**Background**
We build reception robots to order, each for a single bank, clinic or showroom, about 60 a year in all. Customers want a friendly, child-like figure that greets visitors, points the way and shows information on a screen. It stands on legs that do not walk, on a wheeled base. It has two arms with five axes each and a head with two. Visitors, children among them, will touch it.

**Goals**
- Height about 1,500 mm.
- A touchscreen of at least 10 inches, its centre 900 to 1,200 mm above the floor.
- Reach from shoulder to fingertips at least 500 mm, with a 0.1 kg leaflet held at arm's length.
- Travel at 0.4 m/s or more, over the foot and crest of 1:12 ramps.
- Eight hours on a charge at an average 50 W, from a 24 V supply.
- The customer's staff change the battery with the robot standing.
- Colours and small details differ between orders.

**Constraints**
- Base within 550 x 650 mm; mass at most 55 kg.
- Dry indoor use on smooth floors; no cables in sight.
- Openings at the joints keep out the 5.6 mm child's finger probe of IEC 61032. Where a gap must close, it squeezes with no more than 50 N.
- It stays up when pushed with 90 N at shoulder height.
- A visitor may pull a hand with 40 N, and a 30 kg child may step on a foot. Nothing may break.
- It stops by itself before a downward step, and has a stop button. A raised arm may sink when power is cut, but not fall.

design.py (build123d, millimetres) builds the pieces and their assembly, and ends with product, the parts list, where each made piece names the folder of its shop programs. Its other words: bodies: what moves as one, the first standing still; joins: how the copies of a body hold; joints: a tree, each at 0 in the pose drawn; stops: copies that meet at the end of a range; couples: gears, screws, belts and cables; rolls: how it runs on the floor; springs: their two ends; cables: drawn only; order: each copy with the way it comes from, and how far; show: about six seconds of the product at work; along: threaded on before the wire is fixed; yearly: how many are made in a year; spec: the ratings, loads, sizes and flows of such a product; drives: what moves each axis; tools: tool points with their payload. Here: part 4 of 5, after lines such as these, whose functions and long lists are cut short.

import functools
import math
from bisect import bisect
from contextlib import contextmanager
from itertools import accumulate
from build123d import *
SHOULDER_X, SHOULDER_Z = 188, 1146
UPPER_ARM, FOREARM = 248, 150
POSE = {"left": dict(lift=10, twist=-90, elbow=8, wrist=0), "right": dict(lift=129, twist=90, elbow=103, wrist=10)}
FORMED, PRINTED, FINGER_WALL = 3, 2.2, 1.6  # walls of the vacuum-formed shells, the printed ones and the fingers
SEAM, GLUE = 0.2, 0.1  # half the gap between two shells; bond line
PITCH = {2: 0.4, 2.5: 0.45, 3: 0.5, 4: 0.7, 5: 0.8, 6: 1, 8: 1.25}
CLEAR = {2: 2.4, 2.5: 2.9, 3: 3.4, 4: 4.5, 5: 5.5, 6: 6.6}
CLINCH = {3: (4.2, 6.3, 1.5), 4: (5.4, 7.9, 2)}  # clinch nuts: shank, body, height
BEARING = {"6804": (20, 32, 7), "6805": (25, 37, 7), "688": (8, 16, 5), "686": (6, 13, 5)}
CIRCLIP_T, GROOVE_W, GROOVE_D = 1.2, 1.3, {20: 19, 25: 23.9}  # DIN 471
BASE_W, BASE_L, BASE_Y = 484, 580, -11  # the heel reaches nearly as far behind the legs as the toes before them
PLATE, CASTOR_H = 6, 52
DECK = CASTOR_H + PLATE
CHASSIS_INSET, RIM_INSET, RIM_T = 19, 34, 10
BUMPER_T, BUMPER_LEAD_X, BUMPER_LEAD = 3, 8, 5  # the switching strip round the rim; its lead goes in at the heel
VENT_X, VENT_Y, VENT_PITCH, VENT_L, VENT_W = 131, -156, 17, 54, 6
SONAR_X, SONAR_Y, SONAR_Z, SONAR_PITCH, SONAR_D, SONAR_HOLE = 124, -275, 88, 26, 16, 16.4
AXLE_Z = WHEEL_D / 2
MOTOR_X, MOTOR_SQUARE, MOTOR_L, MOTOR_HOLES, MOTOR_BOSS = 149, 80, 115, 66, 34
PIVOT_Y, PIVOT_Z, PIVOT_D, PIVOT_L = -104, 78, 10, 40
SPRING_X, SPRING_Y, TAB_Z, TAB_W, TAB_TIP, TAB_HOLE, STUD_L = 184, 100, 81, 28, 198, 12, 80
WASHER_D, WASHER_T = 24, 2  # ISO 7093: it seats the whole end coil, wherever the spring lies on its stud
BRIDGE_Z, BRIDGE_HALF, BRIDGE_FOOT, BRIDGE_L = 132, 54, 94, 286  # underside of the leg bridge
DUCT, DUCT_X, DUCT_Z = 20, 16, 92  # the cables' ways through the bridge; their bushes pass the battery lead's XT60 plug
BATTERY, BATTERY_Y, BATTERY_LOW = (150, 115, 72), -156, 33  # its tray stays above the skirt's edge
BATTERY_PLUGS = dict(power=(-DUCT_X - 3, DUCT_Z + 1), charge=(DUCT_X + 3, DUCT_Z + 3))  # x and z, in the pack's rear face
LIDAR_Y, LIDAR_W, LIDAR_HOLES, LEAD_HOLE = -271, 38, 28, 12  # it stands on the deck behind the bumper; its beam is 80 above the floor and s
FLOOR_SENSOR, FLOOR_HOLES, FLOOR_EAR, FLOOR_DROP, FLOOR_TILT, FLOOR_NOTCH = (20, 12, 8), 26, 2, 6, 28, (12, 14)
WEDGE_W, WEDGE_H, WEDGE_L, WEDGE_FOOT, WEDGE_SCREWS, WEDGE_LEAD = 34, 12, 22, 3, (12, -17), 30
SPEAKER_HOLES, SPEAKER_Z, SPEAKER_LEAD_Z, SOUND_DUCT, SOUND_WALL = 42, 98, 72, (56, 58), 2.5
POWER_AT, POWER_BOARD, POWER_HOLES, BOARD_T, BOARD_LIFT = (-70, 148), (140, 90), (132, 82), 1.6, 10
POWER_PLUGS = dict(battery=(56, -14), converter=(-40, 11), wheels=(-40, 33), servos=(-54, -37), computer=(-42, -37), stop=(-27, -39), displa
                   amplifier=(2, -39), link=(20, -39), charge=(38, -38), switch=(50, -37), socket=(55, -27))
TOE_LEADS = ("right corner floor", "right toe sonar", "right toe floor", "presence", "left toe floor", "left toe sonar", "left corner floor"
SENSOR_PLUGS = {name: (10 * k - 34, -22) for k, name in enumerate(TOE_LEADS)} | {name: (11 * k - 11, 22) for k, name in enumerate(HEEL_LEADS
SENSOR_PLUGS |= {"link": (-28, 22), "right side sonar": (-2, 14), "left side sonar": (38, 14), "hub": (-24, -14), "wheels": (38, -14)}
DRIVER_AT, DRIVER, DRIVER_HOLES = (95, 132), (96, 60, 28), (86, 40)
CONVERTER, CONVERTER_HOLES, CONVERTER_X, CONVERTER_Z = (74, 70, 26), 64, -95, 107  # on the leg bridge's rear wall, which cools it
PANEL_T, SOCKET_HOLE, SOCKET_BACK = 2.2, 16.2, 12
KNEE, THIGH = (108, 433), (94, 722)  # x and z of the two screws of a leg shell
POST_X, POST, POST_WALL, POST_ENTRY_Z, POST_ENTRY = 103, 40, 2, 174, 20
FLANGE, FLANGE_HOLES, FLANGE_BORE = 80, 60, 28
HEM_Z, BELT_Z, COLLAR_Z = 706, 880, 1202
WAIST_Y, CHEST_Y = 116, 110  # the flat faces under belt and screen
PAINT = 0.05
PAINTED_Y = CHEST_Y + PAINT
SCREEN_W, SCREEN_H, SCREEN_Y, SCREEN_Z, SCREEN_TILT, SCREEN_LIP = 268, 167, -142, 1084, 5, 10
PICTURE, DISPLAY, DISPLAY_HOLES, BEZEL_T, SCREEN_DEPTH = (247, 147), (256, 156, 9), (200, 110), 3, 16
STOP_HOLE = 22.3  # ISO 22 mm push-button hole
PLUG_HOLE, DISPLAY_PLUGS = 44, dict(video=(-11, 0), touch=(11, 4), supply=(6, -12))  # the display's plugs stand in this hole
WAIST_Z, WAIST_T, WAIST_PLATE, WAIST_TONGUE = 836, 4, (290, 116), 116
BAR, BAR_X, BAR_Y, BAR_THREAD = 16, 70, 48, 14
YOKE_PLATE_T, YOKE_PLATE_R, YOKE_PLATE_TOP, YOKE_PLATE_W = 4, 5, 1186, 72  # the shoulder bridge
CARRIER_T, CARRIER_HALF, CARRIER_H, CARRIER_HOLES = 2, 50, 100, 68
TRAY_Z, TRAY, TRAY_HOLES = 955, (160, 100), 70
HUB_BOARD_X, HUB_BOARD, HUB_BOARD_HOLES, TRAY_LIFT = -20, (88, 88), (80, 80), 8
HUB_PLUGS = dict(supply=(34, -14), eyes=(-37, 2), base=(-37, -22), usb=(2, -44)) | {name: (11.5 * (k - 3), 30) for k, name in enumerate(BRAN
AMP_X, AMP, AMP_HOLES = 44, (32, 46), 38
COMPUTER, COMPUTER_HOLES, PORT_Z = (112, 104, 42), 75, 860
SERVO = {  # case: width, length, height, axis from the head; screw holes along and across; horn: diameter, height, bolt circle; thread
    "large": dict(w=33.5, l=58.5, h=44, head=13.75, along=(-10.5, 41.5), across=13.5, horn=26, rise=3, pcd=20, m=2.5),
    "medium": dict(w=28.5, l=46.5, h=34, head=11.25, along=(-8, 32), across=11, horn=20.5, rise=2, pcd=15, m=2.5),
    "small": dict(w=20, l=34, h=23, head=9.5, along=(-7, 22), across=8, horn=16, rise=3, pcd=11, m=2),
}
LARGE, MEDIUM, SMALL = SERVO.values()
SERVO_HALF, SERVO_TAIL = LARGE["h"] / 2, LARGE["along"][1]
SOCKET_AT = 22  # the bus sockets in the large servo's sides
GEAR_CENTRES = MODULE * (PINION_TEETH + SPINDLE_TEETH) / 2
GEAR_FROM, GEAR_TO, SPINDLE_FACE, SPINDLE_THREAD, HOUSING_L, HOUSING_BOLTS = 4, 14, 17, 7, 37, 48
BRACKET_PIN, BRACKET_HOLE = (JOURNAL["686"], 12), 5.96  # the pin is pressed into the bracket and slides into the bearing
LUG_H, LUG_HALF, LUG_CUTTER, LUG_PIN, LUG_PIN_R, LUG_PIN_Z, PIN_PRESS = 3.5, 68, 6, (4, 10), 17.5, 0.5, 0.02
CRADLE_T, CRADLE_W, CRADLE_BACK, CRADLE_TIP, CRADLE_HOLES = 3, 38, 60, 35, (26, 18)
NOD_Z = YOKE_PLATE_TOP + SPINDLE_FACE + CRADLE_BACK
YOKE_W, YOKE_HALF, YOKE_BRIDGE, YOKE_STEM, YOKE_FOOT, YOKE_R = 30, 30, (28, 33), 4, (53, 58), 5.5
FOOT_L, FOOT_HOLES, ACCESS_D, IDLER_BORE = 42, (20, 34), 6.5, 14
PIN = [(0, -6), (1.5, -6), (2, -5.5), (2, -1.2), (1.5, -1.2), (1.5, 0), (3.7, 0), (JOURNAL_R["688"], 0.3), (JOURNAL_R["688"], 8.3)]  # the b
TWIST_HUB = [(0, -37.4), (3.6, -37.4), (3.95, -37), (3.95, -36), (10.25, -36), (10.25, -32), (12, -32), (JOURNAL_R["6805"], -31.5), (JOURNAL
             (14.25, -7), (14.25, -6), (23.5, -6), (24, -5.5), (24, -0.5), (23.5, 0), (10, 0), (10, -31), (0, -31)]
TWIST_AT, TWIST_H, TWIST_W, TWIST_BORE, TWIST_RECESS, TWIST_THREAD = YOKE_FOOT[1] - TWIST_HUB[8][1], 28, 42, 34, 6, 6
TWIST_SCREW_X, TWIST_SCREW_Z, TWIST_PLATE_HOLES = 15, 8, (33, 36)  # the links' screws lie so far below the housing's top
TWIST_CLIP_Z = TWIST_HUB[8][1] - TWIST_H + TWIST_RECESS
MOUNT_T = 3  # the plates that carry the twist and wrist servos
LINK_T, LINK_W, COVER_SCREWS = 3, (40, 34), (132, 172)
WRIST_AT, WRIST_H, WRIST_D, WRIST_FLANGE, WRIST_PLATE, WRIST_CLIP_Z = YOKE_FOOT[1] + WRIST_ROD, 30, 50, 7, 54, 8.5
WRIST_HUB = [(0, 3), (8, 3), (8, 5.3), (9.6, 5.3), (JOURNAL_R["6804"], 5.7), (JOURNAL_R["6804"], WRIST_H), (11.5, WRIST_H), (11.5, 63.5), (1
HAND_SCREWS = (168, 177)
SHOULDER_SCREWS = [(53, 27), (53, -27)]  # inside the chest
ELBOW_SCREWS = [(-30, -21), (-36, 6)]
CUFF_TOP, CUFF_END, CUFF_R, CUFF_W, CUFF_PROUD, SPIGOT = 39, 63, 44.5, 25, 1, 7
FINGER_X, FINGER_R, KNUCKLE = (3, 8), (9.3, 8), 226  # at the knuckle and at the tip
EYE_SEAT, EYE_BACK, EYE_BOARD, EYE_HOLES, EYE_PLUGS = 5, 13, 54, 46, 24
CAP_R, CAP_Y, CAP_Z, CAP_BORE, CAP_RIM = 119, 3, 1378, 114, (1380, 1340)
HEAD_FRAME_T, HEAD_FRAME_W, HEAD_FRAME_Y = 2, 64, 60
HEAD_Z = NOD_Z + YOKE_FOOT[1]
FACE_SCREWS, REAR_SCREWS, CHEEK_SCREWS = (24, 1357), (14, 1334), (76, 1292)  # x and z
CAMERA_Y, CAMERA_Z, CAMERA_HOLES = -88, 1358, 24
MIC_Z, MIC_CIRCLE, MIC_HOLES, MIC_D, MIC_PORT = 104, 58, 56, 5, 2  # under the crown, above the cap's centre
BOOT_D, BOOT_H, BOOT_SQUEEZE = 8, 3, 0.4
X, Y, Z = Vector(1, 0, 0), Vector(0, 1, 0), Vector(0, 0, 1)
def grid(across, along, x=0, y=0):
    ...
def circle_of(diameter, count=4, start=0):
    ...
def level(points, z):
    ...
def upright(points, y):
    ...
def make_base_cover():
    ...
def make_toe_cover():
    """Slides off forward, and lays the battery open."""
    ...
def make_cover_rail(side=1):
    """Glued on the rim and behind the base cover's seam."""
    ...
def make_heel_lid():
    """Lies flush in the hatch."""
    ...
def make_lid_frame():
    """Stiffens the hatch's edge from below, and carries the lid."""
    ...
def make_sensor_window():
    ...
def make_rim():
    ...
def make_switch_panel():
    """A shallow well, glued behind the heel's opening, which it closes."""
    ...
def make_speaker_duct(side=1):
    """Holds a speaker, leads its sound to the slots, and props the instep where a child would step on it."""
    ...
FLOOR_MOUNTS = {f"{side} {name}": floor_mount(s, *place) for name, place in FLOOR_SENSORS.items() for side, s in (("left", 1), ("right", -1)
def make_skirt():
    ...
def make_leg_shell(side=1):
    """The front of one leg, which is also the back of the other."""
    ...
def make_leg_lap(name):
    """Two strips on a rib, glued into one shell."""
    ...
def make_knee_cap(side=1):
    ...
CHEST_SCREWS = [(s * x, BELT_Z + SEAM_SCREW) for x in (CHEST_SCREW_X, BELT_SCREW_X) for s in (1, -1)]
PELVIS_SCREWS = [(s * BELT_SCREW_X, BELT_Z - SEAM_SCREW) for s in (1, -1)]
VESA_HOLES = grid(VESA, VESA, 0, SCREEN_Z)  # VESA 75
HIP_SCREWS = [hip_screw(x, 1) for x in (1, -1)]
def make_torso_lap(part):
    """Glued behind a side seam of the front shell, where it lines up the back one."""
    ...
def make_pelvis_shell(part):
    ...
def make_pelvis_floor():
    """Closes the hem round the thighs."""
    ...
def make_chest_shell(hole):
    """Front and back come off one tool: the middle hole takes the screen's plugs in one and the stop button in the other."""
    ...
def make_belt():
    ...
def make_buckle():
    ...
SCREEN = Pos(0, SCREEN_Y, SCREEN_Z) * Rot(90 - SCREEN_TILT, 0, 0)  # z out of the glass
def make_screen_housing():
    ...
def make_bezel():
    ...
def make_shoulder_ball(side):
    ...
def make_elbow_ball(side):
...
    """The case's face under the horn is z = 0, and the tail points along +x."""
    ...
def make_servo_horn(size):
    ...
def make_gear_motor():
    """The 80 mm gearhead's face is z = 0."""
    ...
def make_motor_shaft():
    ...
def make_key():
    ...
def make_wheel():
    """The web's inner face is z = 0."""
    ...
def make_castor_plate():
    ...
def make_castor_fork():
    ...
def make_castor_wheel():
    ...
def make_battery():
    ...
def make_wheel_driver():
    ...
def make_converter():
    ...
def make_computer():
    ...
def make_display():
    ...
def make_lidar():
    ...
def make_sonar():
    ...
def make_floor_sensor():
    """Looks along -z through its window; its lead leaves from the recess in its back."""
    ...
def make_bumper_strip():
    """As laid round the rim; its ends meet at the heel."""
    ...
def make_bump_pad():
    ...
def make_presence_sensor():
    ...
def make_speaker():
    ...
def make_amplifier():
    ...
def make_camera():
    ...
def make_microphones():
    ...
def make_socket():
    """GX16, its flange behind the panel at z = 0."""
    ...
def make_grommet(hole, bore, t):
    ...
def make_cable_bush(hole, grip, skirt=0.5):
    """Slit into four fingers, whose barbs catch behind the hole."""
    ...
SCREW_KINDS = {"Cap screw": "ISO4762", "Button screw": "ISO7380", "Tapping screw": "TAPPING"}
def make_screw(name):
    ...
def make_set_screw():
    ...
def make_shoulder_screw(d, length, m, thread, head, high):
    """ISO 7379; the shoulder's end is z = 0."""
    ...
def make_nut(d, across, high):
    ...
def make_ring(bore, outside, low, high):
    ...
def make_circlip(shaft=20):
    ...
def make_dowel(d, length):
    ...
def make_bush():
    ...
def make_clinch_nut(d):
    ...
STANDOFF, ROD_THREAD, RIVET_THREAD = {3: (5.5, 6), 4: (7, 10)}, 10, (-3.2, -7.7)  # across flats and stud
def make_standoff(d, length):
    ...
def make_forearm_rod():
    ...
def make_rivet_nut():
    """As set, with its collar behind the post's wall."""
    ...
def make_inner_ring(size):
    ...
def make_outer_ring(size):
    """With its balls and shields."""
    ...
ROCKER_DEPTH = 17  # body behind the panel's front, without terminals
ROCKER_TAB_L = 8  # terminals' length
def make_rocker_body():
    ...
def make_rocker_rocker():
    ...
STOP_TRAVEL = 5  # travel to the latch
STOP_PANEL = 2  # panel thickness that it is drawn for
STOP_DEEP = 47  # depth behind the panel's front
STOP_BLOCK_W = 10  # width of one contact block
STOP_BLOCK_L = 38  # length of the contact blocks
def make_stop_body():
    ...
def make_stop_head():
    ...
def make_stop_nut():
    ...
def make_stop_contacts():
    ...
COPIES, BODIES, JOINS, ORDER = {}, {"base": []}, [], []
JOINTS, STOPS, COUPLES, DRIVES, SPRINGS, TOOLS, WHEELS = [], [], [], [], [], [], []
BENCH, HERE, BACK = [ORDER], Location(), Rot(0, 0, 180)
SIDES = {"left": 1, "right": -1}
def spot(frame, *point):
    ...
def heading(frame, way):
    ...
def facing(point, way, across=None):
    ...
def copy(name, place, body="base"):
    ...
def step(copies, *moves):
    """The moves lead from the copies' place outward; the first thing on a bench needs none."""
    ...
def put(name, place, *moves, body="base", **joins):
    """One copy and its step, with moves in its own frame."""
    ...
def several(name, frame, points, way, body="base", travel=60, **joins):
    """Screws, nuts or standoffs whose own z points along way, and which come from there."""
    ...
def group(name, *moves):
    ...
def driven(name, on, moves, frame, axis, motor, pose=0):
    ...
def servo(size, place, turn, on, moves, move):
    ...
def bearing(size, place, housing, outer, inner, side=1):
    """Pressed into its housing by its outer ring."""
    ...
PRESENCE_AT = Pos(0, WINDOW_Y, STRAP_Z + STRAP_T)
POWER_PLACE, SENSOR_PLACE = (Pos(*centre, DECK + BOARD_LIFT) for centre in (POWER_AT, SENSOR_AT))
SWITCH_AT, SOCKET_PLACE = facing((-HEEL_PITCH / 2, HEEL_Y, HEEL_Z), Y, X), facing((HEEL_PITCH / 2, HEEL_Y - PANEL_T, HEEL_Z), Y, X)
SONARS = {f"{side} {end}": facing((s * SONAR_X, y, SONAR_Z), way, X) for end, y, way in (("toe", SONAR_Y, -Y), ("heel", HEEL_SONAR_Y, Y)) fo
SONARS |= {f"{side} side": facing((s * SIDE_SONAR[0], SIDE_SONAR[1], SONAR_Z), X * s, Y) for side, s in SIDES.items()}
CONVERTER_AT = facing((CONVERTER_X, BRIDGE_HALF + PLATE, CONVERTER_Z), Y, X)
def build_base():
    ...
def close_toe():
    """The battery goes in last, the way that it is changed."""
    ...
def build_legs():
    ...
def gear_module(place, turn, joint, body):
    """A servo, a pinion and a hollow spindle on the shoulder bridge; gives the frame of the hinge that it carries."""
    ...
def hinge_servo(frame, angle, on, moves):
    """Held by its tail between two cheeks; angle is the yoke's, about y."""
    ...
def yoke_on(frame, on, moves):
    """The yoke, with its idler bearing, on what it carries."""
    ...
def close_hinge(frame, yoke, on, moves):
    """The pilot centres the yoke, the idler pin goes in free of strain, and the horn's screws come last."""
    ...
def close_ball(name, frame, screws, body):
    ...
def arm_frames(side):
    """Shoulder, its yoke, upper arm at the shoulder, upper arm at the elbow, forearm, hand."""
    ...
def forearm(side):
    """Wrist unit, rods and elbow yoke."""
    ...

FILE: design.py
def build_arm(side):
    pose, s = POSE[side], SIDES[side]
    shoulder, yoke, upper, elbow, fore, hand = arm_frames(side)
    ball_body, yoke_body, body, fore_body, hand_body = (f"{side} {link}" for link in ("shoulder", "yoke", "upper arm", "forearm", "hand"))
    driven(f"{side} lift", ball_body, yoke_body, shoulder, Y, hinge_servo(shoulder, pose["lift"], ball_body, yoke_body), pose["lift"])
    with group(f"{side} arm", heading(yoke, -Z) * 90):
        twist, mount = (upper * Pos(0, 0, -TWIST_AT - TWIST_H - t) for t in (0, MOUNT_T))
        housing = put("Twist housing", twist, body=body)
        for z, end in ((TWIST_H - BEARING["6805"][2], 1), (TWIST_RECESS, -1)):
            bearing("6805", twist * Pos(0, 0, z), housing, body, yoke_body, end)
        hub = put("Twist hub", yoke * Pos(0, 0, -YOKE_FOOT[1]), Z * 50, body=yoke_body)
        put("Twist circlip", yoke * Pos(0, 0, TWIST_CLIP_Z - YOKE_FOOT[1] - CIRCLIP_T), Z * -14, body=yoke_body, snap=hub)
        with group(f"{side} twist servo", heading(twist, -Z) * 30):
            put("Twist plate", mount, body=body)
            motor = servo("Medium", mount, s * (90 - pose["twist"]) - 180, body, yoke_body, Z * -30)
            several("Cap screw M2.5x8", mount, level(case_holes(MEDIUM), MOUNT_T), Z, body)
        driven(f"{side} twist", yoke_body, body, upper * Pos(0, 0, -TWIST_AT), Z * s, motor, pose["twist"])
        several("Cap screw M2.5x10", yoke, level(horn_holes(MEDIUM), TWIST_HUB[-1][1] - YOKE_FOOT[1]), Z, yoke_body)
        several("Cap screw M3x8", mount, level(grid(*TWIST_PLATE_HOLES), 0), -Z, body)
        yoke_on(yoke, ball_body, yoke_body)
        for v in (1, -1):
            put("Arm link", elbow * facing((0, v * SERVO_HALF, 0), Y * v, X * -v), Z * 30, body=body)
            several("Cap screw M3x8", elbow, upright(pair((TWIST_SCREW_X, LINK_TOP - TWIST_SCREW_Z)), v * (SERVO_HALF + LINK_T)), Y * v, body)
        joint = elbow * Rot(0, -90, 0)
        driven(f"{side} elbow", body, fore_body, elbow, -Y, hinge_servo(joint, 90 - pose["elbow"], body, fore_body), pose["elbow"])
        with group(f"{side} upper cover", heading(elbow, -Z) * 230):
            cover = put("Upper arm cover", elbow, body=body)
            put("Upper cuff", elbow, Z * -40, body=body, glue=cover)
            for turn in (HERE, BACK):
                several("Insert M3x4", elbow * turn, [(0, CUFF_R - 3 - SEAM, CUFF_SCREW)], Y, body, 20, press=cover)  # melted in
        several("Button screw M3x6", elbow, [(0, -SERVO_HALF - LINK_T - 3, UPPER_ARM - d) for d in COVER_SCREWS], -Y, body)
        with group(f"{side} wrist", heading(fore, -Z) * 50):
            forearm(side)
        close_hinge(joint, fore, body, fore_body)
        close_ball("Elbow", elbow, ELBOW_SCREWS, body)
        with group(f"{side} fore cover", *[heading(fore, move) for move in (Z * -30, X * COVER_SHIFT, Z * -160)]):
            cover = put("Forearm cover", fore, body=fore_body)
            put("Fore cuff", fore, Z * 60, body=fore_body, glue=cover)
        for way in WRIST_SCREW_WAYS:
            several("Button screw M3x10", fore, [way * (WRIST_D / 2 + WRIST_SCREW_SEAT) - Z * (WRIST_AT + WRIST_SCREW_Z)], way, fore_body)
        palm = put(f"{side.title()} hand", hand, Z * -50, body=hand_body)
        several("Button screw M3x8", hand, [(-WRIST_HUB[7][0] - 4.5, 0, -d) for d in HAND_SCREWS], -X, hand_body)
        put("Hand plate", hand, X * -40, body=hand_body, glue=palm)
    close_hinge(shoulder, yoke, ball_body, yoke_body)
    close_ball("Shoulder", shoulder, SHOULDER_SCREWS, ball_body)
    for turn in (HERE, BACK):
        put("Shoulder cuff", elbow * turn, Y * 70, body=body)
        several("Button screw M3x5", elbow * turn, [(0, CUFF_SEAT, CUFF_SCREW)], Y, body)
    TOOLS.append({"on": palm, "at": spot(hand, 10, 0, -KNUCKLE), "payload_kg": 0.1})  # a leaflet


# ---------------------------------------------------------------- torso and head
TRAY_Y = BAR_Y + BAR / 2
HUB_PLACE, AMP_PLACE = (facing((x, TRAY_Y + TRAY_LIFT, TRAY_Z), Y, -X) for x in (HUB_BOARD_X, AMP_X))
STOP_AT = facing((0, PAINTED_Y, SCREEN_Z), Y, X)
DISPLAY_AT = SCREEN * Pos(0, 0, -BEZEL_T - GLUE)
CAMERA_AT, MIC_AT = facing((0, CAMERA_Y, CAMERA_Z), -Y, X), Pos(0, CAP_Y, CAP_Z + MIC_Z)
NECK_FRAME = MODULES["neck"][0] * facing((0, 0, SPINDLE_FACE + CRADLE_BACK), -X, -Z)


def build_frame():
    with group("torso frame", Z * 40):
        plate = put("Waist plate", HERE)
        several("Cable bush", HERE, level(pair((POST_X, 0)), BAR_FROM), Z, snap=plate)
        put("Computer", Pos(0, 0, BAR_FROM), Z * 70)
        several("Button screw M4x10", HERE, level(grid(COMPUTER_HOLES, COMPUTER_HOLES), WAIST_Z), -Z)
        step([copy("Torso bar", Pos(x, y, 0)) for x, y in BARS], Z * 70)
        several("Cap screw M6x16", HERE, level(BARS, WAIST_Z), -Z)
    several("Cap screw M6x10", HERE, level(POST_SCREWS, BAR_FROM), Z, travel=360)
    with group("shoulders", Z * 150):
        put("Shoulder bridge", HERE)
        for side in SIDES:
            gear_module(*MODULES[side], f"{side} swing", f"{side} shoulder")
        gear_module(*MODULES["neck"], "neck turn", "neck")
        driven("neck nod", "neck", "head", NECK_FRAME, Y, hinge_servo(NECK_FRAME, 90, "neck", "head"))
    several("Cap screw M6x16", HERE, level(BARS, YOKE_PLATE_TOP), Z, travel=100)


def build_head():
    yoke, top = NECK_FRAME * Rot(0, 90, 0), HEAD_Z + HEAD_FRAME_T
    with group("head frame", Z * 60):
        frame = put("Head frame", HERE, body="head")
        several("Clinch nut M3", HERE, level(grid(*FOOT_HOLES[::-1]), top), Z, "head", press=frame)
        several("Clinch nut M3", HERE, upright(pair(REAR_SCREWS), HEAD_FRAME_Y), -Y, "head", press=frame)
        yoke_on(yoke, "neck", "head")
    close_hinge(NECK_FRAME, yoke, "neck", "head")
    for turn in (HERE, BACK):
        put("Neck sleeve", turn, Y * -110)
    several("Tapping screw 2.9x13", HERE, level(NECK_POSTS, BAR_TO), -Z)
    with group("face", Y * -150):
        face = put("Face", HERE, body="head")
        for eye in EYES:
            iris = put("Eye ring", eye, Z * 40, body="head", glue=face)
            put("Pupil", eye * Pos(0, 0, -0.5), Z * 40, body="head", glue=iris)
            put("Eye board", eye * Pos(0, 0, -EYE_BACK - BOARD_T), Z * -110, body="head")
            several("Tapping screw 2.2x6.5", eye, [(0, s * EYE_HOLES / 2, -EYE_BACK - BOARD_T) for s in (1, -1)], -Z, "head", 110)
        put("Camera", CAMERA_AT, Z * -110, body="head")
        several("Tapping screw 2.2x6.5", CAMERA_AT, level(pair((CAMERA_HOLES / 2, 0)), -BOARD_T), -Z, "head", 110)
    several("Tapping screw 2.9x9.5", HERE, upright(pair(FACE_SCREWS), -HEAD_FRAME_Y), Y, "head", 150)
    with group("rear head", Y * 150):
        shell = put("Rear head", HERE, body="head")
        for ear in EARS:
            put("Ear", ear, Z * 30, body="head", glue=shell)
    several("Button screw M3x8", HERE, upright(pair(REAR_SCREWS), HEAD_FRAME_Y + HEAD_FRAME_T + 4), Y, "head")
    several("Tapping screw 2.9x13", HERE, upright(pair(CHEEK_SCREWS), 4), Y, "head", 130)
    with group("cap", Z * 100):
        cap = put("Cap", Pos(0, CAP_Y, CAP_Z), body="head")
        put("Visor", Pos(0, CAP_Y, CAP_Z), Y * -130, body="head", glue=cap)
        with group("microphones", Z * -140):
            put("Microphone array", MIC_AT, body="head")
            several("Microphone boot", MIC_AT, level(MICROPHONES, BOARD_T), Z, "head", 20)
        several("Tapping screw 2.2x6.5", MIC_AT, level(MIC_SCREWS, 0), -Z, "head", 140)
    for place in CAP_SCREWS:
        several("Tapping screw 2.9x9.5", place, [(0, 0, CAP_BORE + 2)], Z, "head", 30)


def close_torso():
    inside = CHEST_Y - FORMED - CARRIER_T
    put("Carrier", HERE, Y * -60)
    several("Button screw M4x8", HERE, upright(CARRIER_SCREWS, -TRAY_Y - CARRIER_T), -Y, travel=80)
    with group("chest", Y * -160):
        shell = put("Chest shell", HERE)
        for turn in (HERE, BACK):
            put("Chest lap", turn, X * -30, glue=shell)
    several("Button screw M4x8", HERE, upright(CHEST_SCREWS[:2], -WAIST_Y), -Y)
    with group("screen", Y * -40):
        housing = put("Screen housing", HERE)
        several("Insert M4x6", HERE, upright(VESA_HOLES, -PAINTED_Y), Y, travel=20, press=housing)  # melted in
        put("Display", DISPLAY_AT, Z * 40)
        several("Button screw M3x8", DISPLAY_AT, level(grid(*DISPLAY_HOLES), -DISPLAY[2] - 4), -Z)
        put("Bezel", SCREEN * Pos(0, 0, -BEZEL_T), Z * 20, glue=housing)  # adhesive tape, cut to change the display
    several("Button screw M4x10", HERE, upright(VESA_HOLES, -inside), Y, travel=240)
    with group("boards", Y * 80):
        tray = put("Board tray", HERE)
        several("Clinch standoff M3x8", HERE, upright(HUB_BOARD_SCREWS + AMP_SCREWS, TRAY_Y), Y, travel=-20, press=tray)
        put("Hub board", HUB_PLACE, Z * 20)
        put("Amplifier", AMP_PLACE, Z * 20)
        several("Button screw M3x6", HERE, upright(HUB_BOARD_SCREWS + AMP_SCREWS, TRAY_Y + TRAY_LIFT + BOARD_T), Y)
    several("Button screw M4x8", HERE, upright(TRAY_SCREWS, TRAY_Y + CARRIER_T), Y, travel=80)
    with group("rear carrier", Y * 80):
        carrier = put("Carrier", BACK)
        several("Clinch nut M4", HERE, upright(VESA_HOLES, inside), -Y, press=carrier)
    several("Button screw M4x8", HERE, upright(CARRIER_SCREWS, TRAY_Y + CARRIER_T), Y, travel=80)
    with group("back", Y * 160):
        put("Back shell", BACK)
        button = [copy("Stop button", STOP_AT), copy("Stop button head", STOP_AT, "stop button")]
        step(button, Y * 40)
        put("Stop button nut", STOP_AT * Pos(0, 0, STOP_PANEL - FORMED - PAINT), Z * -120)
        put("Stop button contacts", STOP_AT, Z * -120)
    JOINTS.append({"name": "stop button", "type": "slide", "on": "base", "moves": "stop button", "at": STOP_AT.position, "axis": -Y, "range": [0, STOP_TRAVEL], "holds_by": button})
    several("Button screw M4x8", HERE, upright(VESA_HOLES, PAINTED_Y) + upright(CHEST_SCREWS[:2], WAIST_Y), Y)
    for name, turn in (("Pelvis front", HERE), ("Pelvis back", BACK)):
        with group(name.lower(), heading(turn, -Y) * 160):
            shell = put(name, turn)
            put("Pelvis floor", turn * Pos(0, 0, HEM_Z), Z * -20, glue=shell)
            for side in (HERE, BACK) if turn is HERE else ():
                put("Pelvis lap", side, X * -30, glue=shell)
        several("Button screw M4x8", turn, upright(PELVIS_SCREWS, -WAIST_Y), -Y)
    for seat in HIP_SCREWS:
        several("Tapping screw 2.9x9.5", seat.location, [(0, 0, 0.2)], Z, travel=12)
    for turn in (HERE, BACK):
        put("Belt", turn, Y * -160)
        several("Button screw M4x10", turn, upright(CHEST_SCREWS[2:], -WAIST_Y - 2.5), -Y)
    put("Buckle", facing((0, -WAIST_Y, BELT_Z), -Y, X), Z * 50, glue="Belt-1")


build_base()
build_legs()
build_frame()
for side in SIDES:
    build_arm(side)
build_head()
close_torso()
close_toe()


# ================================================================ cables
# Each lead ends in a keyed plug and is tied to the frame a hand's width before it; plugs and ties are not drawn
CABLES, BEND = [], 3.5  # bend radius in diameters
OVER_BRIDGE = BRIDGE_Z + PLATE + 4
SERVO_LEAD = 3.5  # two 0.5 mm2 silicone cores and the RS-485 pair in a braided sleeve


def on(body, frame, *points):
    return [(body, spot(frame, *p)) for p in points]


def fixed(*points):
    return on("base", HERE, *points)


def cable(d, colour, *runs):
    """Straight runs between corners, with an arc in each corner."""
    corners = [corner for run in runs for corner in run]
    legs = [b[1] - a[1] for a, b in zip(corners, corners[1:])]
    ways = [leg.normalized() for leg in legs]
    halves = [0, *(math.radians(a.get_angle(b)) / 2 for a, b in zip(ways, ways[1:])), 0]
    room = [leg.length / max(math.tan(a) + math.tan(b), 0.01) for leg, a, b in zip(legs, halves, halves[1:])]
    through = [[*corners[0], ways[0]]]
    for k, (body, p) in enumerate(corners[1:-1]):
        a, b, half, r = ways[k], ways[k + 1], halves[k + 1], min(BEND * d, room[k], room[k + 1])
        arc = [(p - a * r * math.tan(half), a), (p + (b - a).normalized() * r * (1 / math.cos(half) - 1), (a + b).normalized())] if half > 0.05 else []
        through += [[body, q, way] for q, way in (*arc, (p + b * r * math.tan(half), b)) if (q - through[-1][1]).length > 0.5]
    through = [point for point in through if (point[1] - corners[-1][1]).length > 0.5]
    CABLES.append({"d": d, "finish": f"{colour} rubber", "through": [*through, [*corners[-1], ways[-1]]]})


def plug(board, place, rise):
    """Straight up from a board's socket."""
    return on("base", board, (*place, BOARD_T), (*place, rise))


def up_post(s, across, high, top):
    """In at the grommet, and up between the rivet nuts to this height above the floor."""
    x, lane, y, z = s * POST_X + across, s * (KNEE[0] + THIGH[0]) / 2 + 0.4 * across, s * (1 - 1.9 * high), POST_ENTRY_Z + high
    return fixed((x, -s * 52, z), (x, y, z), (lane, y, KNEE[1] - 100), (lane, y, top))


def round_the_axis(start, frame, yoke, on_body, moves, s):
    """From beside a hinge servo across the end of its axis, and out through the ball's slot beside the yoke's stem."""
    y = -YOKE_HALF - 8
    return on(on_body, frame, *start, (4, y, 6)) + on(moves, yoke, (s * 3, y, -12), (s * 21, y + 5, -23), (s * 18, 0, -31))


def twist_loop(side):
    """A service loop: round the twist hub one way on the yoke's side, and back on the arm's."""
    _, yoke, upper, *_ = arm_frames(side)
    s, wound, length = SIDES[side], 90 - POSE[side]["twist"], 270
    ring = lambda r, start, sweep, height: [(r * X.rotate(Axis.Z, start - s * 45 * k) + Z * height(k)) for k in range(round(sweep / 45) + 1)]
    out = ring(36.5, 0, (length + wound) / 2, lambda k: -49 if k < 2 else -44)[1:]
    back = ring(29.5, 180, (length - wound) / 2, lambda k: -62.5)[::-1]
    return on(f"{side} yoke", yoke, (18, 0, -53), *out) + on(f"{side} upper arm", upper, *back)


def wire_power():
    power = lambda name, rise: plug(POWER_PLACE, POWER_PLUGS[name], rise)
    battery_y, driver_y, driver_z = BATTERY_Y + BATTERY[1] / 2 - 1, DRIVER_AT[1] - DRIVER[1] / 2, DECK + 16
    driver_x = DRIVER_AT[0] - DRIVER[0] / 2 + 10
    pack = lambda x, z, y: fixed((x, battery_y, z), (x, y, z))
    converter = lambda x, rise: on("base", CONVERTER_AT, (x, -CONVERTER[1] / 2, 16), (x, -CONVERTER[1] / 2 - rise, 16))
    cable(8, "red", pack(*BATTERY_PLUGS["power"], 70), fixed((-14, 92, 122)), power("battery", 54)[::-1])
    cable(4, "red", pack(*BATTERY_PLUGS["charge"], 72), fixed((10, 104, 104)), power("charge", 34)[::-1])
    cable(5, "red", on("base", SOCKET_PLACE, (0, 0, -SOCKET_BACK), (0, 0, -30)), fixed((4, 204, 100), (2, 140, 100)), power("socket", 32)[::-1])
    cable(4, "red", on("base", SWITCH_AT, (0, 0, -ROCKER_DEPTH - ROCKER_TAB_L), (0, 0, -42)), fixed((-28, 195, 102), (-28, 146, 102), (-28, 128, 116)), power("switch", 48)[::-1])
    cable(6, "red", power("wheels", 42), fixed((-10, 156, 110), (18, 146, 110), (18, 140, driver_z - 4), (driver_x, 140, driver_z - 4)))
    cable(6, "red", power("converter", 56), fixed((-76, 108, 164)), converter(19, 22)[::-1])
    cable(4, "red", converter(-23, 18), fixed((-124, 111, 160)), power("servos", 44)[:1])
    for side, s in SIDES.items():
        x, end = s * (DUCT_X - 4), DRIVER_AT[0] + 22 * s
        lead = on(f"{side} swing arm", HERE, (s * (MOTOR_X - MOTOR_L), -10, AXLE_Z), (x - 2 * s, -10, AXLE_Z))
        cable(5, "black", lead, fixed((x, 36, DUCT_Z - 3), (x, 81 - 3 * s, DUCT_Z - 3), (end, 76 - 4 * s, driver_z + 9 + 3 * s), (end, driver_y, driver_z + 4)))
    cable(8, "red", converter(-11, 31), up_post(-1, -3, -1, 890)[1:], fixed((-104, 96, 932)), plug(HUB_PLACE, HUB_PLUGS["supply"], 32)[::-1])
    cable(5, "red", power("computer", 76), fixed((-100, 86, 176)), up_post(-1, 3, 2.4, PORT_Z), fixed((-COMPUTER[0] / 2, 0, PORT_Z)))
    contacts = on("base", STOP_AT, (STOP_BLOCK_W / 2, 55, 8 - STOP_DEEP), (STOP_BLOCK_W / 2, STOP_BLOCK_L / 2 - 6, 8 - STOP_DEEP))
    cable(4, "yellow", power("stop", 66), fixed((-97, 82, 170)), up_post(-1, 3.4, -3.2, 960), fixed((-30, 22, 1000)), contacts)
    cable(4, "yellow", power("link", 52), fixed((-44, 164, 118), (14, 190, 112)), plug(SENSOR_PLACE, SENSOR_PLUGS["link"], 40)[::-1])
    across = lambda name, k: power(name, 62) + fixed((-46 - 4 * k, 74, OVER_BRIDGE), (-46 - 4 * k, -24, OVER_BRIDGE), (-20, -52 - 4 * k, 152), (66, -62 - 4 * k, 154))
    x, y = DISPLAY_PLUGS["supply"]
    screen = fixed((96, -72, 930), (x, -86, 980), (x, -86, SCREEN_Z + y)) + on("base", DISPLAY_AT, (x, y, -DISPLAY[2] - 5))
    cable(3, "red", across("display", 1), up_left_post(0, 900), screen)
    cable(3, "red", across("amplifier", 0), to_amplifier(1, TRAY_Z))


def up_left_post(slot, top):
    return up_post(1, *circle_of(9, 6, 12)[slot], top)


def to_amplifier(slot, z):
    return up_left_post(slot, z) + fixed((100, 70, z), (AMP_X + AMP[0] / 2 - 2, 70, z))


def wire_sensors():
    board = lambda name, rise: plug(SENSOR_PLACE, SENSOR_PLUGS[name], rise)[::-1]
    floor = lambda name, top: on("base", FLOOR_MOUNTS[name], (0, 2, -FLOOR_DROP - 1), (0, -WEDGE_LEAD, -FLOOR_DROP - 1), (0, -WEDGE_LEAD, top - CASTOR_H))
    sonar = lambda name, back: on("base", SONARS[name], (0, 0, -BOARD_T), (0, 0, -back))
    round_duct = lambda s, k, y, z: fixed((s * (180 - 4 * k), y, z), (s * (180 - 4 * k), -100 - 4 * k, 124))  # leaves the battery and its strap free

    def from_toe(name, start, y):
        x = 26 + 4 * TOE_LEADS.index(name)
        cable(3, "grey", start, fixed((x, y, OVER_BRIDGE), (x, 76, OVER_BRIDGE)), board(name, 48))

    # the leads of the strap's sensor and of the toe cover's sonars each lie in a loop, so that strap and cover come off before they are unplugged
    from_toe("presence", on("base", PRESENCE_AT, (0, 12, 4), (0, 28, 4), (-60, 28, 4), (-60, 52, 12), (38, 52, 24)), -70)
    for side, s in SIDES.items():
        loop = fixed((s * 34, -252, 96), (s * 34, -226, 84))
        for name, start, k in (("corner floor", floor(f"{side} corner", 76) + round_duct(s, 0, -192, 76), 0),
                               ("toe sonar", sonar(f"{side} toe", 23) + loop + round_duct(s, 1, -226, 84), 1),
                               ("toe floor", floor(f"{side} toe", 72) + round_duct(s, 2, -222, 72), 2)):
            from_toe(f"{side} {name}", start, -76 - 4 * k if s > 0 else -64 - 4 * k)
    cable(3, "grey", floor("left heel", 98), board("left heel floor", 30))
    cable(3, "grey", floor("right heel", 102), fixed((-60, 230, 104), (40, 226, 108)), board("right heel floor", 40))
    cable(3, "grey", sonar("left heel", 16), board("left heel sonar", 20))
    cable(3, "grey", sonar("right heel", 16), fixed((-60, 238, 106), (36, 238, 104)), board("right heel sonar", 26))
    beside_wheel = lambda s: fixed((s * 208, 140, SONAR_Z), (s * 150, 200, 100))
    cable(3, "grey", sonar("left side", 14), beside_wheel(1), board("left side sonar", 32))
    cable(3, "grey", sonar("right side", 14), beside_wheel(-1), fixed((-60, 210, 86), (-4, 206, 86)), board("right side sonar", 18))
    cable(3, "grey", fixed((BUMPER_LEAD_X, BASE_Y + BASE_L / 2, DECK + RIM_T / 2), (BUMPER_LEAD_X, 228, DECK + RIM_T / 2), (BUMPER_LEAD_X, 228, 86)), board("bumper", 18))
    cable(3, "grey", board("wheels", 34)[::-1], fixed((119, 142, 102), (119, 142, DECK + DRIVER[2])))
    hub = fixed((92, TRAY_Y + TRAY_LIFT + 20, TRAY_Z + HUB_PLUGS["base"][1])) + plug(HUB_PLACE, HUB_PLUGS["base"], 20)[::-1]
    cable(3, "grey", board("hub", 56)[::-1], fixed((54, 76, 148), (54, -30, 150), (76, -56, 176)), up_left_post(2, 895), hub)
    speaker = lambda s: [(s * VENT_X, VENT_Y + y, SPEAKER_LEAD_Z) for y in (20, 46)]
    cable(4, "white", fixed(*speaker(1), (128, -72, 112), (112, -72, 168)), to_amplifier(3, TRAY_Z + 8))
    cable(4, "white", fixed(*speaker(-1), (-128, -68, 112), (-100, -68, 150), (-20, -66, 153), (66, -74, 158)), to_amplifier(4, TRAY_Z - 8))
    lidar = fixed((0, LIDAR_Y + LIDAR_W / 2, DECK + 6), (0, -221, DECK + 6)) + round_duct(1, 3, -218, DECK + 6)
    cable(3, "black", lidar, fixed((120, -92, 166)), up_left_post(5, PORT_Z), fixed((COMPUTER[0] / 2, 16, PORT_Z)))


def wire_torso():
    front, rear = -COMPUTER[1] / 2, COMPUTER[1] / 2
    for d, (x, y) in ((5, DISPLAY_PLUGS["video"]), (4, DISPLAY_PLUGS["touch"])):
        cable(d, "black", fixed((x, front, PORT_Z), (x, -78, PORT_Z), (x, -78, SCREEN_Z + y)), on("base", DISPLAY_AT, (x, y, -DISPLAY[2] - 5)))
    usb = spot(HUB_PLACE, *HUB_PLUGS["usb"], BOARD_T + 5)
    cable(4, "black", fixed((usb.X, rear, PORT_Z), (usb.X, usb.Y, PORT_Z), usb))
    cable(4, "black", fixed((AMP_X, rear, PORT_Z), (AMP_X, 72, PORT_Z), (AMP_X, 72, TRAY_Z - AMP[1] / 2 + 10)))
    flank_z, middle, tail = LARGE["w"] / 2, -YOKE_PLATE_T - SERVO_HALF, LARGE["l"] - LARGE["head"]
    for side, s in SIDES.items():
        shoulder, yoke, upper, elbow, fore, _ = arm_frames(side)
        module, (ball_body, yoke_body, body, fore_body) = MODULES[side][0], (f"{side} {link}" for link in ("shoulder", "yoke", "upper arm", "forearm"))
        feed = lambda name, z: plug(HUB_PLACE, HUB_PLUGS[name], 22) + fixed((spot(HUB_PLACE, *HUB_PLUGS[name], 0).X, TRAY_Y + TRAY_LIFT + 22, z))
        # half a metre hangs free before the spindle, and takes the swing's twist
        loop = lambda x, z, v: fixed((s * x, 34, z), (s * x, 34, 898), (s * x, 0, 898), (s * x, 0, SHOULDER_Z + 2.5 * v))
        past_tail = lambda v: [(CRADLE_BACK - 6, 0, 2.5 * v), (tail + 2.5, 0, 21 * v)]
        cable(SERVO_LEAD, "black", feed(f"{side} swing", 1022), fixed((s * 45, 20, 1022)), on("base", module, (GEAR_CENTRES + tail + 30, 0, middle), (GEAR_CENTRES + tail, 0, middle)))
        cable(SERVO_LEAD, "black", feed(f"{side} lift", 1016), loop(52, 1016, -1), on(ball_body, shoulder, *past_tail(-1), (SOCKET_AT + 9, 0, -22), (SOCKET_AT, 0, -flank_z)))
        under = -TWIST_AT - TWIST_H - MOUNT_T - MEDIUM["h"]
        down = on(body, upper, (-28.5, 0, under - 14), (0, 0, under - 14), (0, 0, under + 1))
        start = [*past_tail(1), (26, -3, 23), (16, -30, 22)]
        cable(SERVO_LEAD, "black", feed(f"{side} arm", 1011), loop(46, 1011, 1), round_the_axis(start, shoulder, yoke, ball_body, yoke_body, 1), twist_loop(side), down)
        x = (MEDIUM["l"] - MEDIUM["head"]) / 2
        cable(SERVO_LEAD, "black", on(body, upper, (x, 0, under + 1), (x, 0, under - 24), (0, 0, under - 56), (0, 0, tail - UPPER_ARM)))
        start = [(SOCKET_AT, 0, flank_z - 1), (SOCKET_AT, 0, flank_z + 13), (16, -32, 24)]
        wrist = on(fore_body, fore, (-18, 0, -66), (0, 0, -84), (0, 0, SMALL["h"] - 1 - WRIST_AT))
        cable(SERVO_LEAD, "black", round_the_axis(start, elbow * Rot(0, -90, 0), fore, body, fore_body, -1), wrist)


def wire_head():
    z, under, top, tail = YOKE_PLATE_TOP - YOKE_PLATE_T - SERVO_HALF, 1118, NOD_Z - 48.5, LARGE["l"] - LARGE["head"]
    near, far = GEAR_CENTRES - LARGE["w"] / 2, GEAR_CENTRES + LARGE["w"] / 2
    cable(SERVO_LEAD, "black", plug(HUB_PLACE, HUB_PLUGS["neck"], 28), fixed((-20, 92, 1018), (SOCKET_AT + 2, 92, 1042), (SOCKET_AT + 2, 80, z), (SOCKET_AT, far, z)))
    cable(SERVO_LEAD, "black", fixed((SOCKET_AT, near, z), (SOCKET_AT + 3, 14, z), (32, 8, 1040), (3.8, 0, 1040)), on("neck", HERE, (3.8, 0, NOD_Z - tail)))

    def through_neck(x, y, way, lane):
        """Up the spindle, out under the nod servo, and across the end of its axis."""
        lower = on("neck", HERE, (x, y, top), (x - 5, way * 27, top), (-36, way * 23 + 1.5 * lane, NOD_Z - 27 + 1.5 * lane), (-38, lane, NOD_Z - 8))
        return fixed((x, y, under - 14)) + lower + on("head", HERE, (-38, lane, NOD_Z + 24), (-39, 2 * lane, HEAD_Z + 8 + 3 * lane))

    port = lambda x: fixed((x, -COMPUTER[1] / 2, PORT_Z), (x, -68, PORT_Z), (x, -68, 950))
    camera = on("head", HERE, (-40, -40, FACE_SCREWS[1] + 12), (0, -62, FACE_SCREWS[1] + 12), (0, CAMERA_Y + BOARD_T, CAMERA_Z + 7))
    cable(3, "grey", port(-30), through_neck(-2.8, -1, -1, 0), camera)
    cable(3, "grey", port(-18), through_neck(0.6, -3.2, -1, -3.5), on("head", MIC_AT, (-50, 30, -90), (-20, 0, -24), (-20, 0, 0)))
    back = -EYE_BACK - BOARD_T
    eye = lambda k, s, far, x=0: on("head", EYES[k], (x, s * EYE_PLUGS / 2, back), (x, s * EYE_PLUGS / 2 + 5 * x, back - far))
    cable(3, "blue", plug(HUB_PLACE, HUB_PLUGS["eyes"], 14), fixed((34, 78, 1027), (10, 30, 1030)), through_neck(0, 3, 1, 3.5), eye(1, 1, 16)[::-1])
    for colour, x in (("red", -1), ("black", 1)):  # two single leads from eye to eye
        cable(1.4, colour, eye(1, -1, 16, x), eye(0, -1, 16, x)[::-1])


wire_power()
wire_sensors()
wire_torso()
wire_head()


def placed(name, piece):
    return [place * piece for place in COPIES[name]]


def screws(name):
    return placed(name, make_screw(name))


if __name__ == "__main__":
    assembly = Compound(children=[
        *placed("Chassis", make_chassis()),  # Chassis
        *placed("Chassis bush", make_cable_bush(LEAD_HOLE, PLATE)),  # Chassis bush
        *placed("Sensor wedge", make_sensor_wedge()),  # Sensor wedge
        *placed("Floor sensor", make_floor_sensor()),  # Floor sensor
        *placed("Castor plate", make_castor_plate()),  # Castor plate
        *placed("Castor fork", make_castor_fork()),  # Castor fork
        *placed("Castor wheel", make_castor_wheel()),  # Castor wheel
        *placed("Lidar", make_lidar()),  # Lidar
        *placed("Battery tray", make_battery_tray()),  # Battery tray
        *placed("Battery strap", make_battery_strap()),  # Battery strap
        *placed("Battery pad", make_battery_pad()),  # Battery pad
        *placed("Presence sensor", make_presence_sensor()),  # Presence sensor
        *placed("Left speaker duct", make_speaker_duct()),  # Left speaker duct
        *placed("Right speaker duct", make_speaker_duct(-1)),  # Right speaker duct
        *placed("Speaker", make_speaker()),  # Speaker
        *placed("Standoff M3x10", make_standoff(3, 10)),  # Standoff M3x10
        *placed("Power board", make_power_board()),  # Power board
        *placed("Sensor board", make_sensor_board()),  # Sensor board
        *placed("Wheel driver", make_wheel_driver()),  # Wheel driver
        *placed("Switch panel", make_switch_panel()),  # Switch panel
        *placed("Main switch", make_rocker_body()),  # Main switch
        *placed("Main switch rocker", make_rocker_rocker()),  # Main switch rocker

        *placed("Charge socket", make_socket()),  # Charge socket
        *placed("Charge socket nut", make_nut(16, 18, 2)),  # Charge socket nut
        *placed("Left swing arm", make_swing_arm()),  # Left swing arm
        *placed("Gear motor", make_gear_motor()),  # Gear motor
        *placed("Gear motor shaft", make_motor_shaft()),  # Gear motor shaft
        *placed("Key", make_key()),  # Key
        *placed("Wheel hub", make_wheel_hub()),  # Wheel hub
        *placed("Set screw M4x6", make_set_screw()),  # Set screw M4x6
        *placed("Drive wheel", make_wheel()),  # Drive wheel
        *placed("Pivot block", make_pivot_block()),  # Pivot block
        *placed("Pivot bush", make_bush()),  # Pivot bush
        *placed("Pivot screw", make_shoulder_screw(PIVOT_D, PIVOT_L, 8, 13, 16, 7)),  # Pivot screw
        *placed("Nut M8", make_nut(8, 13, 6.8)),  # Nut M8
        *placed("Spring", make_spring()),  # Spring
        *placed("Washer M8", make_ring(8.4, WASHER_D, 0, WASHER_T)),  # Washer M8
        *placed("Spring stud", make_shoulder_screw(8, STUD_L, 6, 11, 13, 5.5)),  # Spring stud
        *placed("Right swing arm", make_swing_arm(-1)),  # Right swing arm
        *placed("Twist beam", make_twist_beam()),  # Twist beam
        *placed("Leg bridge", make_leg_bridge()),  # Leg bridge
        *placed("Bridge bush", make_cable_bush(DUCT, PLATE)),  # Bridge bush
        *placed("Bump pad", make_bump_pad()),  # Bump pad
        *placed("Converter", make_converter()),  # Converter
        *placed("Leg post", make_leg_post()),  # Leg post
        *placed("Foot flange", make_flange(CLEAR[6])),  # Foot flange
        *placed("Hip flange", make_flange(6)),  # Hip flange
        *placed("Post grommet", make_grommet(POST_ENTRY, 15, POST_WALL)),  # Post grommet
        *placed("Rivet nut", make_rivet_nut()),  # Rivet nut
        *placed("Base cover", make_base_cover()),  # Base cover
        *placed("Toe cover", make_toe_cover()),  # Toe cover
        *placed("Left cover rail", make_cover_rail()),  # Left cover rail
        *placed("Right cover rail", make_cover_rail(-1)),  # Right cover rail
        *placed("Sensor window", make_sensor_window()),  # Sensor window
        *placed("Sonar", make_sonar()),  # Sonar
        *placed("Lid frame", make_lid_frame()),  # Lid frame
        *placed("Insert M4x6", make_ring(4, 5, -6, 0)),  # Insert M4x6
        *placed("Rim", make_rim()),  # Rim
        *placed("Skirt", make_skirt()),  # Skirt
        *placed("Bumper strip", make_bumper_strip()),  # Bumper strip
        *placed("Heel lid", make_heel_lid()),  # Heel lid
        *placed("Battery", make_battery()),  # Battery
        *placed("Standoff M4x50", make_standoff(4, 50)),  # Standoff M4x50
        *placed("Leg shell A", make_leg_shell()),  # Leg shell A
        *placed("Shin lap", make_leg_lap("Shin lap")),  # Shin lap
        *placed("Thigh lap", make_leg_lap("Thigh lap")),  # Thigh lap
        *placed("Leg shell B", make_leg_shell(-1)),  # Leg shell B
        *placed("Left knee cap", make_knee_cap()),  # Left knee cap
        *placed("Right knee cap", make_knee_cap(-1)),  # Right knee cap
        *placed("Waist plate", make_waist_plate()),  # Waist plate
        *placed("Cable bush", make_cable_bush(FLANGE_BORE, WAIST_T, PLATE)),  # Cable bush
        *placed("Computer", make_computer()),  # Computer
        *placed("Torso bar", make_torso_bar()),  # Torso bar
        *placed("Shoulder bridge", make_shoulder_bridge()),  # Shoulder bridge
        *placed("Spindle housing", make_spindle_housing()),  # Spindle housing
        *placed("Bearing 6804 outer ring", make_outer_ring("6804")),  # Bearing 6804 outer ring
        *placed("Bearing 6804 inner ring", make_inner_ring("6804")),  # Bearing 6804 inner ring
        *placed("Large servo", make_servo_case(LARGE)),  # Large servo
        *placed("Large servo horn", make_servo_horn(LARGE)),  # Large servo horn
        *placed("Pinion", make_pinion()),  # Pinion
        *placed("Bearing 686 outer ring", make_outer_ring("686")),  # Bearing 686 outer ring
        *placed("Bearing 686 inner ring", make_inner_ring("686")),  # Bearing 686 inner ring
        *placed("Pinion bracket", make_pinion_bracket()),  # Pinion bracket
        *placed("Bracket pin", make_dowel(*BRACKET_PIN)),  # Bracket pin
        *placed("Spindle", make_spindle()),  # Spindle
        *placed("Stop pin", make_dowel(*LUG_PIN)),  # Stop pin
        *placed("Spindle liner", make_spindle_liner()),  # Spindle liner
        *placed("Circlip", make_circlip()),  # Circlip
        *placed("Cradle", make_cradle()),  # Cradle
        *placed("Neck sleeve", make_neck_sleeve()),  # Neck sleeve
        *placed("Twist housing", make_twist_housing()),  # Twist housing
        *placed("Medium servo", make_servo_case(MEDIUM)),  # Medium servo
        *placed("Medium servo horn", make_servo_horn(MEDIUM)),  # Medium servo horn
        *placed("Bearing 6805 outer ring", make_outer_ring("6805")),  # Bearing 6805 outer ring
        *placed("Bearing 6805 inner ring", make_inner_ring("6805")),  # Bearing 6805 inner ring
        *placed("Twist hub", make_twist_hub()),  # Twist hub
        *placed("Twist circlip", make_circlip(25)),  # Twist circlip
        *placed("Twist plate", make_twist_plate()),  # Twist plate
        *placed("Yoke", make_yoke()),  # Yoke
        *placed("Bearing 688 outer ring", make_outer_ring("688")),  # Bearing 688 outer ring
        *placed("Bearing 688 inner ring", make_inner_ring("688")),  # Bearing 688 inner ring
        *placed("Arm link", make_arm_link()),  # Arm link
        *placed("Upper arm cover", make_upper_cover()),  # Upper arm cover
        *placed("Insert M3x4", make_ring(3, 4, -4, 0)),  # Insert M3x4
        *placed("Upper cuff", make_upper_cuff()),  # Upper cuff
        *placed("Wrist housing", make_wrist_housing()),  # Wrist housing
        *placed("Wrist plate", make_wrist_plate()),  # Wrist plate
        *placed("Small servo", make_servo_case(SMALL)),  # Small servo
        *placed("Small servo horn", make_servo_horn(SMALL)),  # Small servo horn
        *placed("Wrist hub", make_wrist_hub()),  # Wrist hub
        *placed("Forearm rod", make_forearm_rod()),  # Forearm rod
        *placed("Horn pilot", make_horn_pilot()),  # Horn pilot
        *placed("Idler pin", make_idler_pin()),  # Idler pin
        *placed("Elbow ball, idler half", make_elbow_ball(1)),  # Elbow ball, idler half
        *placed("Elbow ball, horn half", make_elbow_ball(-1)),  # Elbow ball, horn half
        *placed("Forearm cover", make_fore_cover()),  # Forearm cover
        *placed("Fore cuff", make_fore_cuff()),  # Fore cuff
        *placed("Left hand", make_hand()),  # Left hand
        *placed("Hand plate", make_hand_plate()),  # Hand plate
        *placed("Shoulder ball, idler half", make_shoulder_ball(1)),  # Shoulder ball, idler half
        *placed("Shoulder ball, horn half", make_shoulder_ball(-1)),  # Shoulder ball, horn half
        *placed("Shoulder cuff", make_shoulder_cuff()),  # Shoulder cuff
        *placed("Right hand", make_hand(-1)),  # Right hand
        *placed("Head frame", make_head_frame()),  # Head frame
        *placed("Clinch nut M3", make_clinch_nut(3)),  # Clinch nut M3
        *placed("Microphone boot", make_ring(MIC_D, BOOT_D, 0, BOOT_H)),  # Microphone boot
        *placed("Microphone array", make_microphones()),  # Microphone array
        *placed("Face", make_face_shell()),  # Face
        *placed("Eye ring", make_eye_ring()),  # Eye ring
        *placed("Pupil", make_pupil()),  # Pupil
        *placed("Eye board", make_eye_board()),  # Eye board
        *placed("Camera", make_camera()),  # Camera
        *placed("Rear head", make_rear_head()),  # Rear head
        *placed("Ear", make_ear()),  # Ear
        *placed("Cap", make_cap()),  # Cap
        *placed("Visor", make_visor()),  # Visor
        *placed("Carrier", make_carrier()),  # Carrier
        *placed("Chest shell", make_chest_shell(PLUG_HOLE)),  # Chest shell
        *placed("Chest lap", make_torso_lap("chest")),  # Chest lap
        *placed("Back shell", make_chest_shell(STOP_HOLE)),  # Back shell
        *placed("Screen housing", make_screen_housing()),  # Screen housing
        *placed("Display", make_display()),  # Display
        *placed("Bezel", make_bezel()),  # Bezel
        *placed("Board tray", make_board_tray()),  # Board tray
        *placed("Clinch standoff M3x8", make_ring(3, CLINCH[3][0], 0, TRAY_LIFT)),  # Clinch standoff M3x8
        *placed("Hub board", make_hub_board()),  # Hub board
        *placed("Amplifier", make_amplifier()),  # Amplifier
        *placed("Clinch nut M4", make_clinch_nut(4)),  # Clinch nut M4
        *placed("Stop button", make_stop_body()),  # Stop button
        *placed("Stop button head", make_stop_head()),  # Stop button head
        *placed("Stop button nut", make_stop_nut()),  # Stop button nut
        *placed("Stop button contacts", make_stop_contacts()),  # Stop button contacts
        *placed("Pelvis front", make_pelvis_shell("crotch")),  # Pelvis front
        *placed("Pelvis floor", make_pelvis_floor()),  # Pelvis floor
        *placed("Pelvis lap", make_torso_lap("pelvis")),  # Pelvis lap
        *placed("Pelvis back", make_pelvis_shell("pelvis")),  # Pelvis back
        *placed("Belt", make_belt()),  # Belt
        *placed("Buckle", make_buckle()),  # Buckle
        *screws("Button screw M3x5"),  # Button screw M3x5
        *screws("Button screw M3x6"),  # Button screw M3x6
        *screws("Button screw M3x8"),  # Button screw M3x8
        *screws("Button screw M3x10"),  # Button screw M3x10
        *screws("Button screw M4x8"),  # Button screw M4x8
        *screws("Button screw M4x10"),  # Button screw M4x10
        *screws("Button screw M5x8"),  # Button screw M5x8
        *screws("Cap screw M2x8"),  # Cap screw M2x8
        *screws("Cap screw M2x10"),  # Cap screw M2x10
        *screws("Cap screw M2.5x8"),  # Cap screw M2.5x8
        *screws("Cap screw M2.5x10"),  # Cap screw M2.5x10
        *screws("Cap screw M2.5x12"),  # Cap screw M2.5x12
        *screws("Cap screw M3x8"),  # Cap screw M3x8
        *screws("Cap screw M3x10"),  # Cap screw M3x10
        *screws("Cap screw M3x35"),  # Cap screw M3x35
        *screws("Cap screw M5x12"),  # Cap screw M5x12
        *screws("Cap screw M6x10"),  # Cap screw M6x10
        *screws("Cap screw M6x12"),  # Cap screw M6x12
        *screws("Cap screw M6x16"),  # Cap screw M6x16
        *screws("Cap screw M6x40"),  # Cap screw M6x40
        *screws("Tapping screw 2.2x6.5"),  # Tapping screw 2.2x6.5
        *screws("Tapping screw 2.9x9.5"),  # Tapping screw 2.9x9.5
        *screws("Tapping screw 2.9x13"),  # Tapping screw 2.9x13
        *screws("Tapping screw 4.2x16"),  # Tapping screw 4.2x16
    ])

# ================================================================ product
WHITE, SLATE, STEEL_BLUE, BLACK = "#f1f2f4 paint", "#6f7a84 paint", "#93a5b3 paint", "#18181b paint"
MADE = {  # material, finish: pieces
    ("ABS", STEEL_BLUE): ["Base cover", "Toe cover", "Leg shell A", "Leg shell B"],
    ("ABS", WHITE): ["Chest shell", "Back shell", "Pelvis front", "Pelvis back", "Pelvis floor"],
    ("ABS", "#1b2230 paint"): ["Skirt"],
    ("ABS", "#4a1030 paint"): ["Rim"],
    ("PA12", WHITE): ["Screen housing", "Neck sleeve", "Face", "Rear head", "Shoulder ball, idler half", "Shoulder ball, horn half", "Elbow ball, idler half",
                      "Elbow ball, horn half", "Upper arm cover", "Forearm cover", "Left hand", "Right hand"],
    ("PA12", SLATE): ["Shoulder cuff", "Upper cuff", "Fore cuff", "Ear", "Visor"],
    ("PA12", STEEL_BLUE): ["Left knee cap", "Right knee cap", "Heel lid", "Lid frame", "Switch panel"],
    ("PA12", "black plastic"): ["Left speaker duct", "Right speaker duct", "Shin lap", "Thigh lap", "Left cover rail", "Right cover rail", "Sensor wedge"],
    ("PA12", "white plastic"): ["Chest lap", "Pelvis lap"],
    ("PA12", BLACK): ["Belt", "Buckle"],
    ("PA12", "#2a2a2c paint"): ["Cap"],
    ("PA12", "#4a505a paint"): ["Hand plate"],
    ("PA12", "#2b2f6b paint"): ["Sensor window"],
    ("resin", "#bfe6f0 plastic"): ["Eye ring"],
    ("resin", "#0c2238 paint"): ["Pupil"],
    ("acrylic", "#18181b plastic"): ["Bezel"],
    ("mild steel S235", "dark grey paint"): ["Chassis", "Leg bridge", "Left swing arm", "Right swing arm", "Twist beam", "Leg post", "Foot flange", "Hip flange", "Waist plate"],
    ("steel DC01", "zinc steel"): ["Battery strap", "Battery tray"],
    ("steel C45", "blackened steel"): ["Spindle", "Wheel hub"],
    ("stainless steel 303", "stainless steel"): ["Idler pin"],
    ("spring steel", "zinc steel"): ["Spring"],
    ("brass C360", "brass"): ["Pinion"],
    ("aluminium 6061-T6", "aluminium"): ["Pivot block", "Torso bar", "Spindle housing", "Pinion bracket", "Horn pilot", "Twist housing", "Twist hub", "Wrist housing", "Wrist hub"],
    ("aluminium 7075-T6", "aluminium"): ["Yoke"],
    ("aluminium 5052-H32", "aluminium"): ["Shoulder bridge", "Cradle", "Arm link", "Carrier", "Board tray", "Head frame", "Twist plate", "Wrist plate"],
    ("FR4", "green plastic"): ["Power board", "Sensor board", "Hub board", "Eye board"],
    ("PA12", "grey plastic"): ["Spindle liner"],
}


def thread(d, start, end, male=False, pitch=None):
    return {"male": male, "d": d, "pitch": pitch or PITCH[d], "from": start, "to": end}


def tapped(d, points, z, depth):
    return [thread(d, [x, y, z], [x, y, z - depth]) for x, y in points]


def bought(name, material, finish, grams, threads=()):
    return {"bought": name, "material": material, "finish": finish, "grams": grams, **({"threads": list(threads)} if threads else {})}


def servo_pieces(key, name, grams):
    size = SERVO[key]
    holes = tapped(size["m"], case_holes(size), 0, CASE_THREAD)
    if size is LARGE:
        holes += tapped(size["m"], case_holes(size)[2:], -size["h"], -CASE_THREAD) + tapped(4, [(0, 0)], -size["h"], -7)
    return {f"{key.title()} servo": bought(name, "aluminium", "black plastic", grams[0], holes),
            f"{key.title()} servo horn": bought(name, "aluminium", "aluminium", grams[1], tapped(size["m"], horn_holes(size), size["rise"], HORN_THREAD))}


def standoff(name):
    d, length = map(int, name.split("M")[1].split("x"))
    across, stud = STANDOFF[d]
    ends = [thread(d, [0, 0, -1.5 * PITCH[d]], [0, 0, -stud], male=True), *tapped(d, [(0, 0)], length, stud)]
    return bought(f"male-female hexagon standoff M{d} x {length} + {stud}, {across} across flats, brass", "brass", "brass", round(0.00736 * across ** 2 * length, 1), ends)


GEAR_MOTOR = "brushless gear motor 24 V 60 W 3000 rpm, Hall sensors, 80 mm gearhead 50:1"
CASTOR = "swivel castor, top plate 50 x 50, 40 x 18 polyurethane, 35 kg"
SWITCH = "round rocker switch, hole 23, on-off, 16 A 250 V"
STOP = "emergency stop button 22 mm, 40 mm head, twist release, 2 NC"
PIECES = {name: {"folder": name.lower().replace(",", "").replace(" ", "_"), "material": material, "finish": finish} for (material, finish), names in MADE.items() for name in names}
PIECES["Idler pin"]["threads"] = [thread(4, [0, 0, PIN[3][1]], [0, 0, PIN[0][1]], male=True)]
PIECES |= {name: {"bought": f"{SCREW_KINDS[kind]} {name.split()[-1]}"} for name in COPIES if (kind := name.rpartition(" ")[0]) in SCREW_KINDS}
PIECES |= {name: {"bought": f"BEARING {name.split()[1]}"} for name in COPIES if name.startswith("Bearing")}
PIECES |= {name: standoff(name) for name in COPIES if name.startswith("Standoff")}
PIECES |= servo_pieces("large", "bus servo 12 V 4.4 A, RS-485, 273:1, 10.6 N m stall, 12-bit encoder, 5 A sockets", (157, 8))
PIECES |= servo_pieces("medium", "bus servo 12 V 1.4 A, RS-485, 213:1, 3 N m stall, 12-bit encoder, 5 A sockets", (77, 5))
PIECES |= servo_pieces("small", "bus servo 12 V 0.8 A, RS-485, 288:1, 1 N m stall, 12-bit encoder", (21, 2))
PIECES |= {
    "Gear motor": bought(GEAR_MOTOR, "aluminium", "aluminium", 2265, tapped(6, grid(MOTOR_HOLES, MOTOR_HOLES), 0, 12)),
    "Gear motor shaft": bought(GEAR_MOTOR, "steel", "bright steel", 35),
    "Drive wheel": bought("drive wheel 150 x 40, polyurethane tread on an aluminium rim, 4 holes on PCD 42", "polyurethane", "#2c2c2e plastic", 750),
    "Castor plate": bought(CASTOR, "zinc steel", "zinc steel", 55),
    "Castor fork": bought(CASTOR, "zinc steel", "zinc steel", 55),
    "Castor wheel": bought(CASTOR, "polyurethane", "#2c2c2e plastic", 26),
    "Battery": bought("lithium-ion battery pack 24 V 20 Ah in a hard case, 40 A protection board, XT60 socket, fused and reverse-blocked charge port", "ABS", "black plastic", 3050),
    "Battery pad": bought("self-adhesive EPDM foam tape 25 x 5, 130 long", "foam", "black rubber", 2),
    "Wheel driver": bought("two-channel brushless motor driver 24 V (18 to 36 V) 2 x 10 A, RS-485, with watchdog", "aluminium", "black paint", 220),
    "Converter": bought("DC-DC converter module 24 V (18 to 36 V) to 12 V 25 A", "aluminium", "aluminium", 260),
    "Computer": bought("fanless computer 9 to 36 V 20 W with wireless module", "aluminium", "black paint", 650, tapped(4, grid(COMPUTER_HOLES, COMPUTER_HOLES), 0, -8)),
    "Display": bought("touchscreen module 11 inch, HDMI and USB, 5 V 6 W from a socket of its own", "glass", "#1668c0 plastic", 520, tapped(3, grid(*DISPLAY_HOLES), -DISPLAY[2], -5)),
    "Lidar": bought("lidar scanner module 5 V 1 W, 12 m, USB", "PC", "black plastic", 47, tapped(2.5, pair((LIDAR_HOLES / 2, 0)), 0, 6)),
    "Sonar": bought("ultrasonic range sensor module 5 V, one signal line", "FR4", "black plastic", 9),
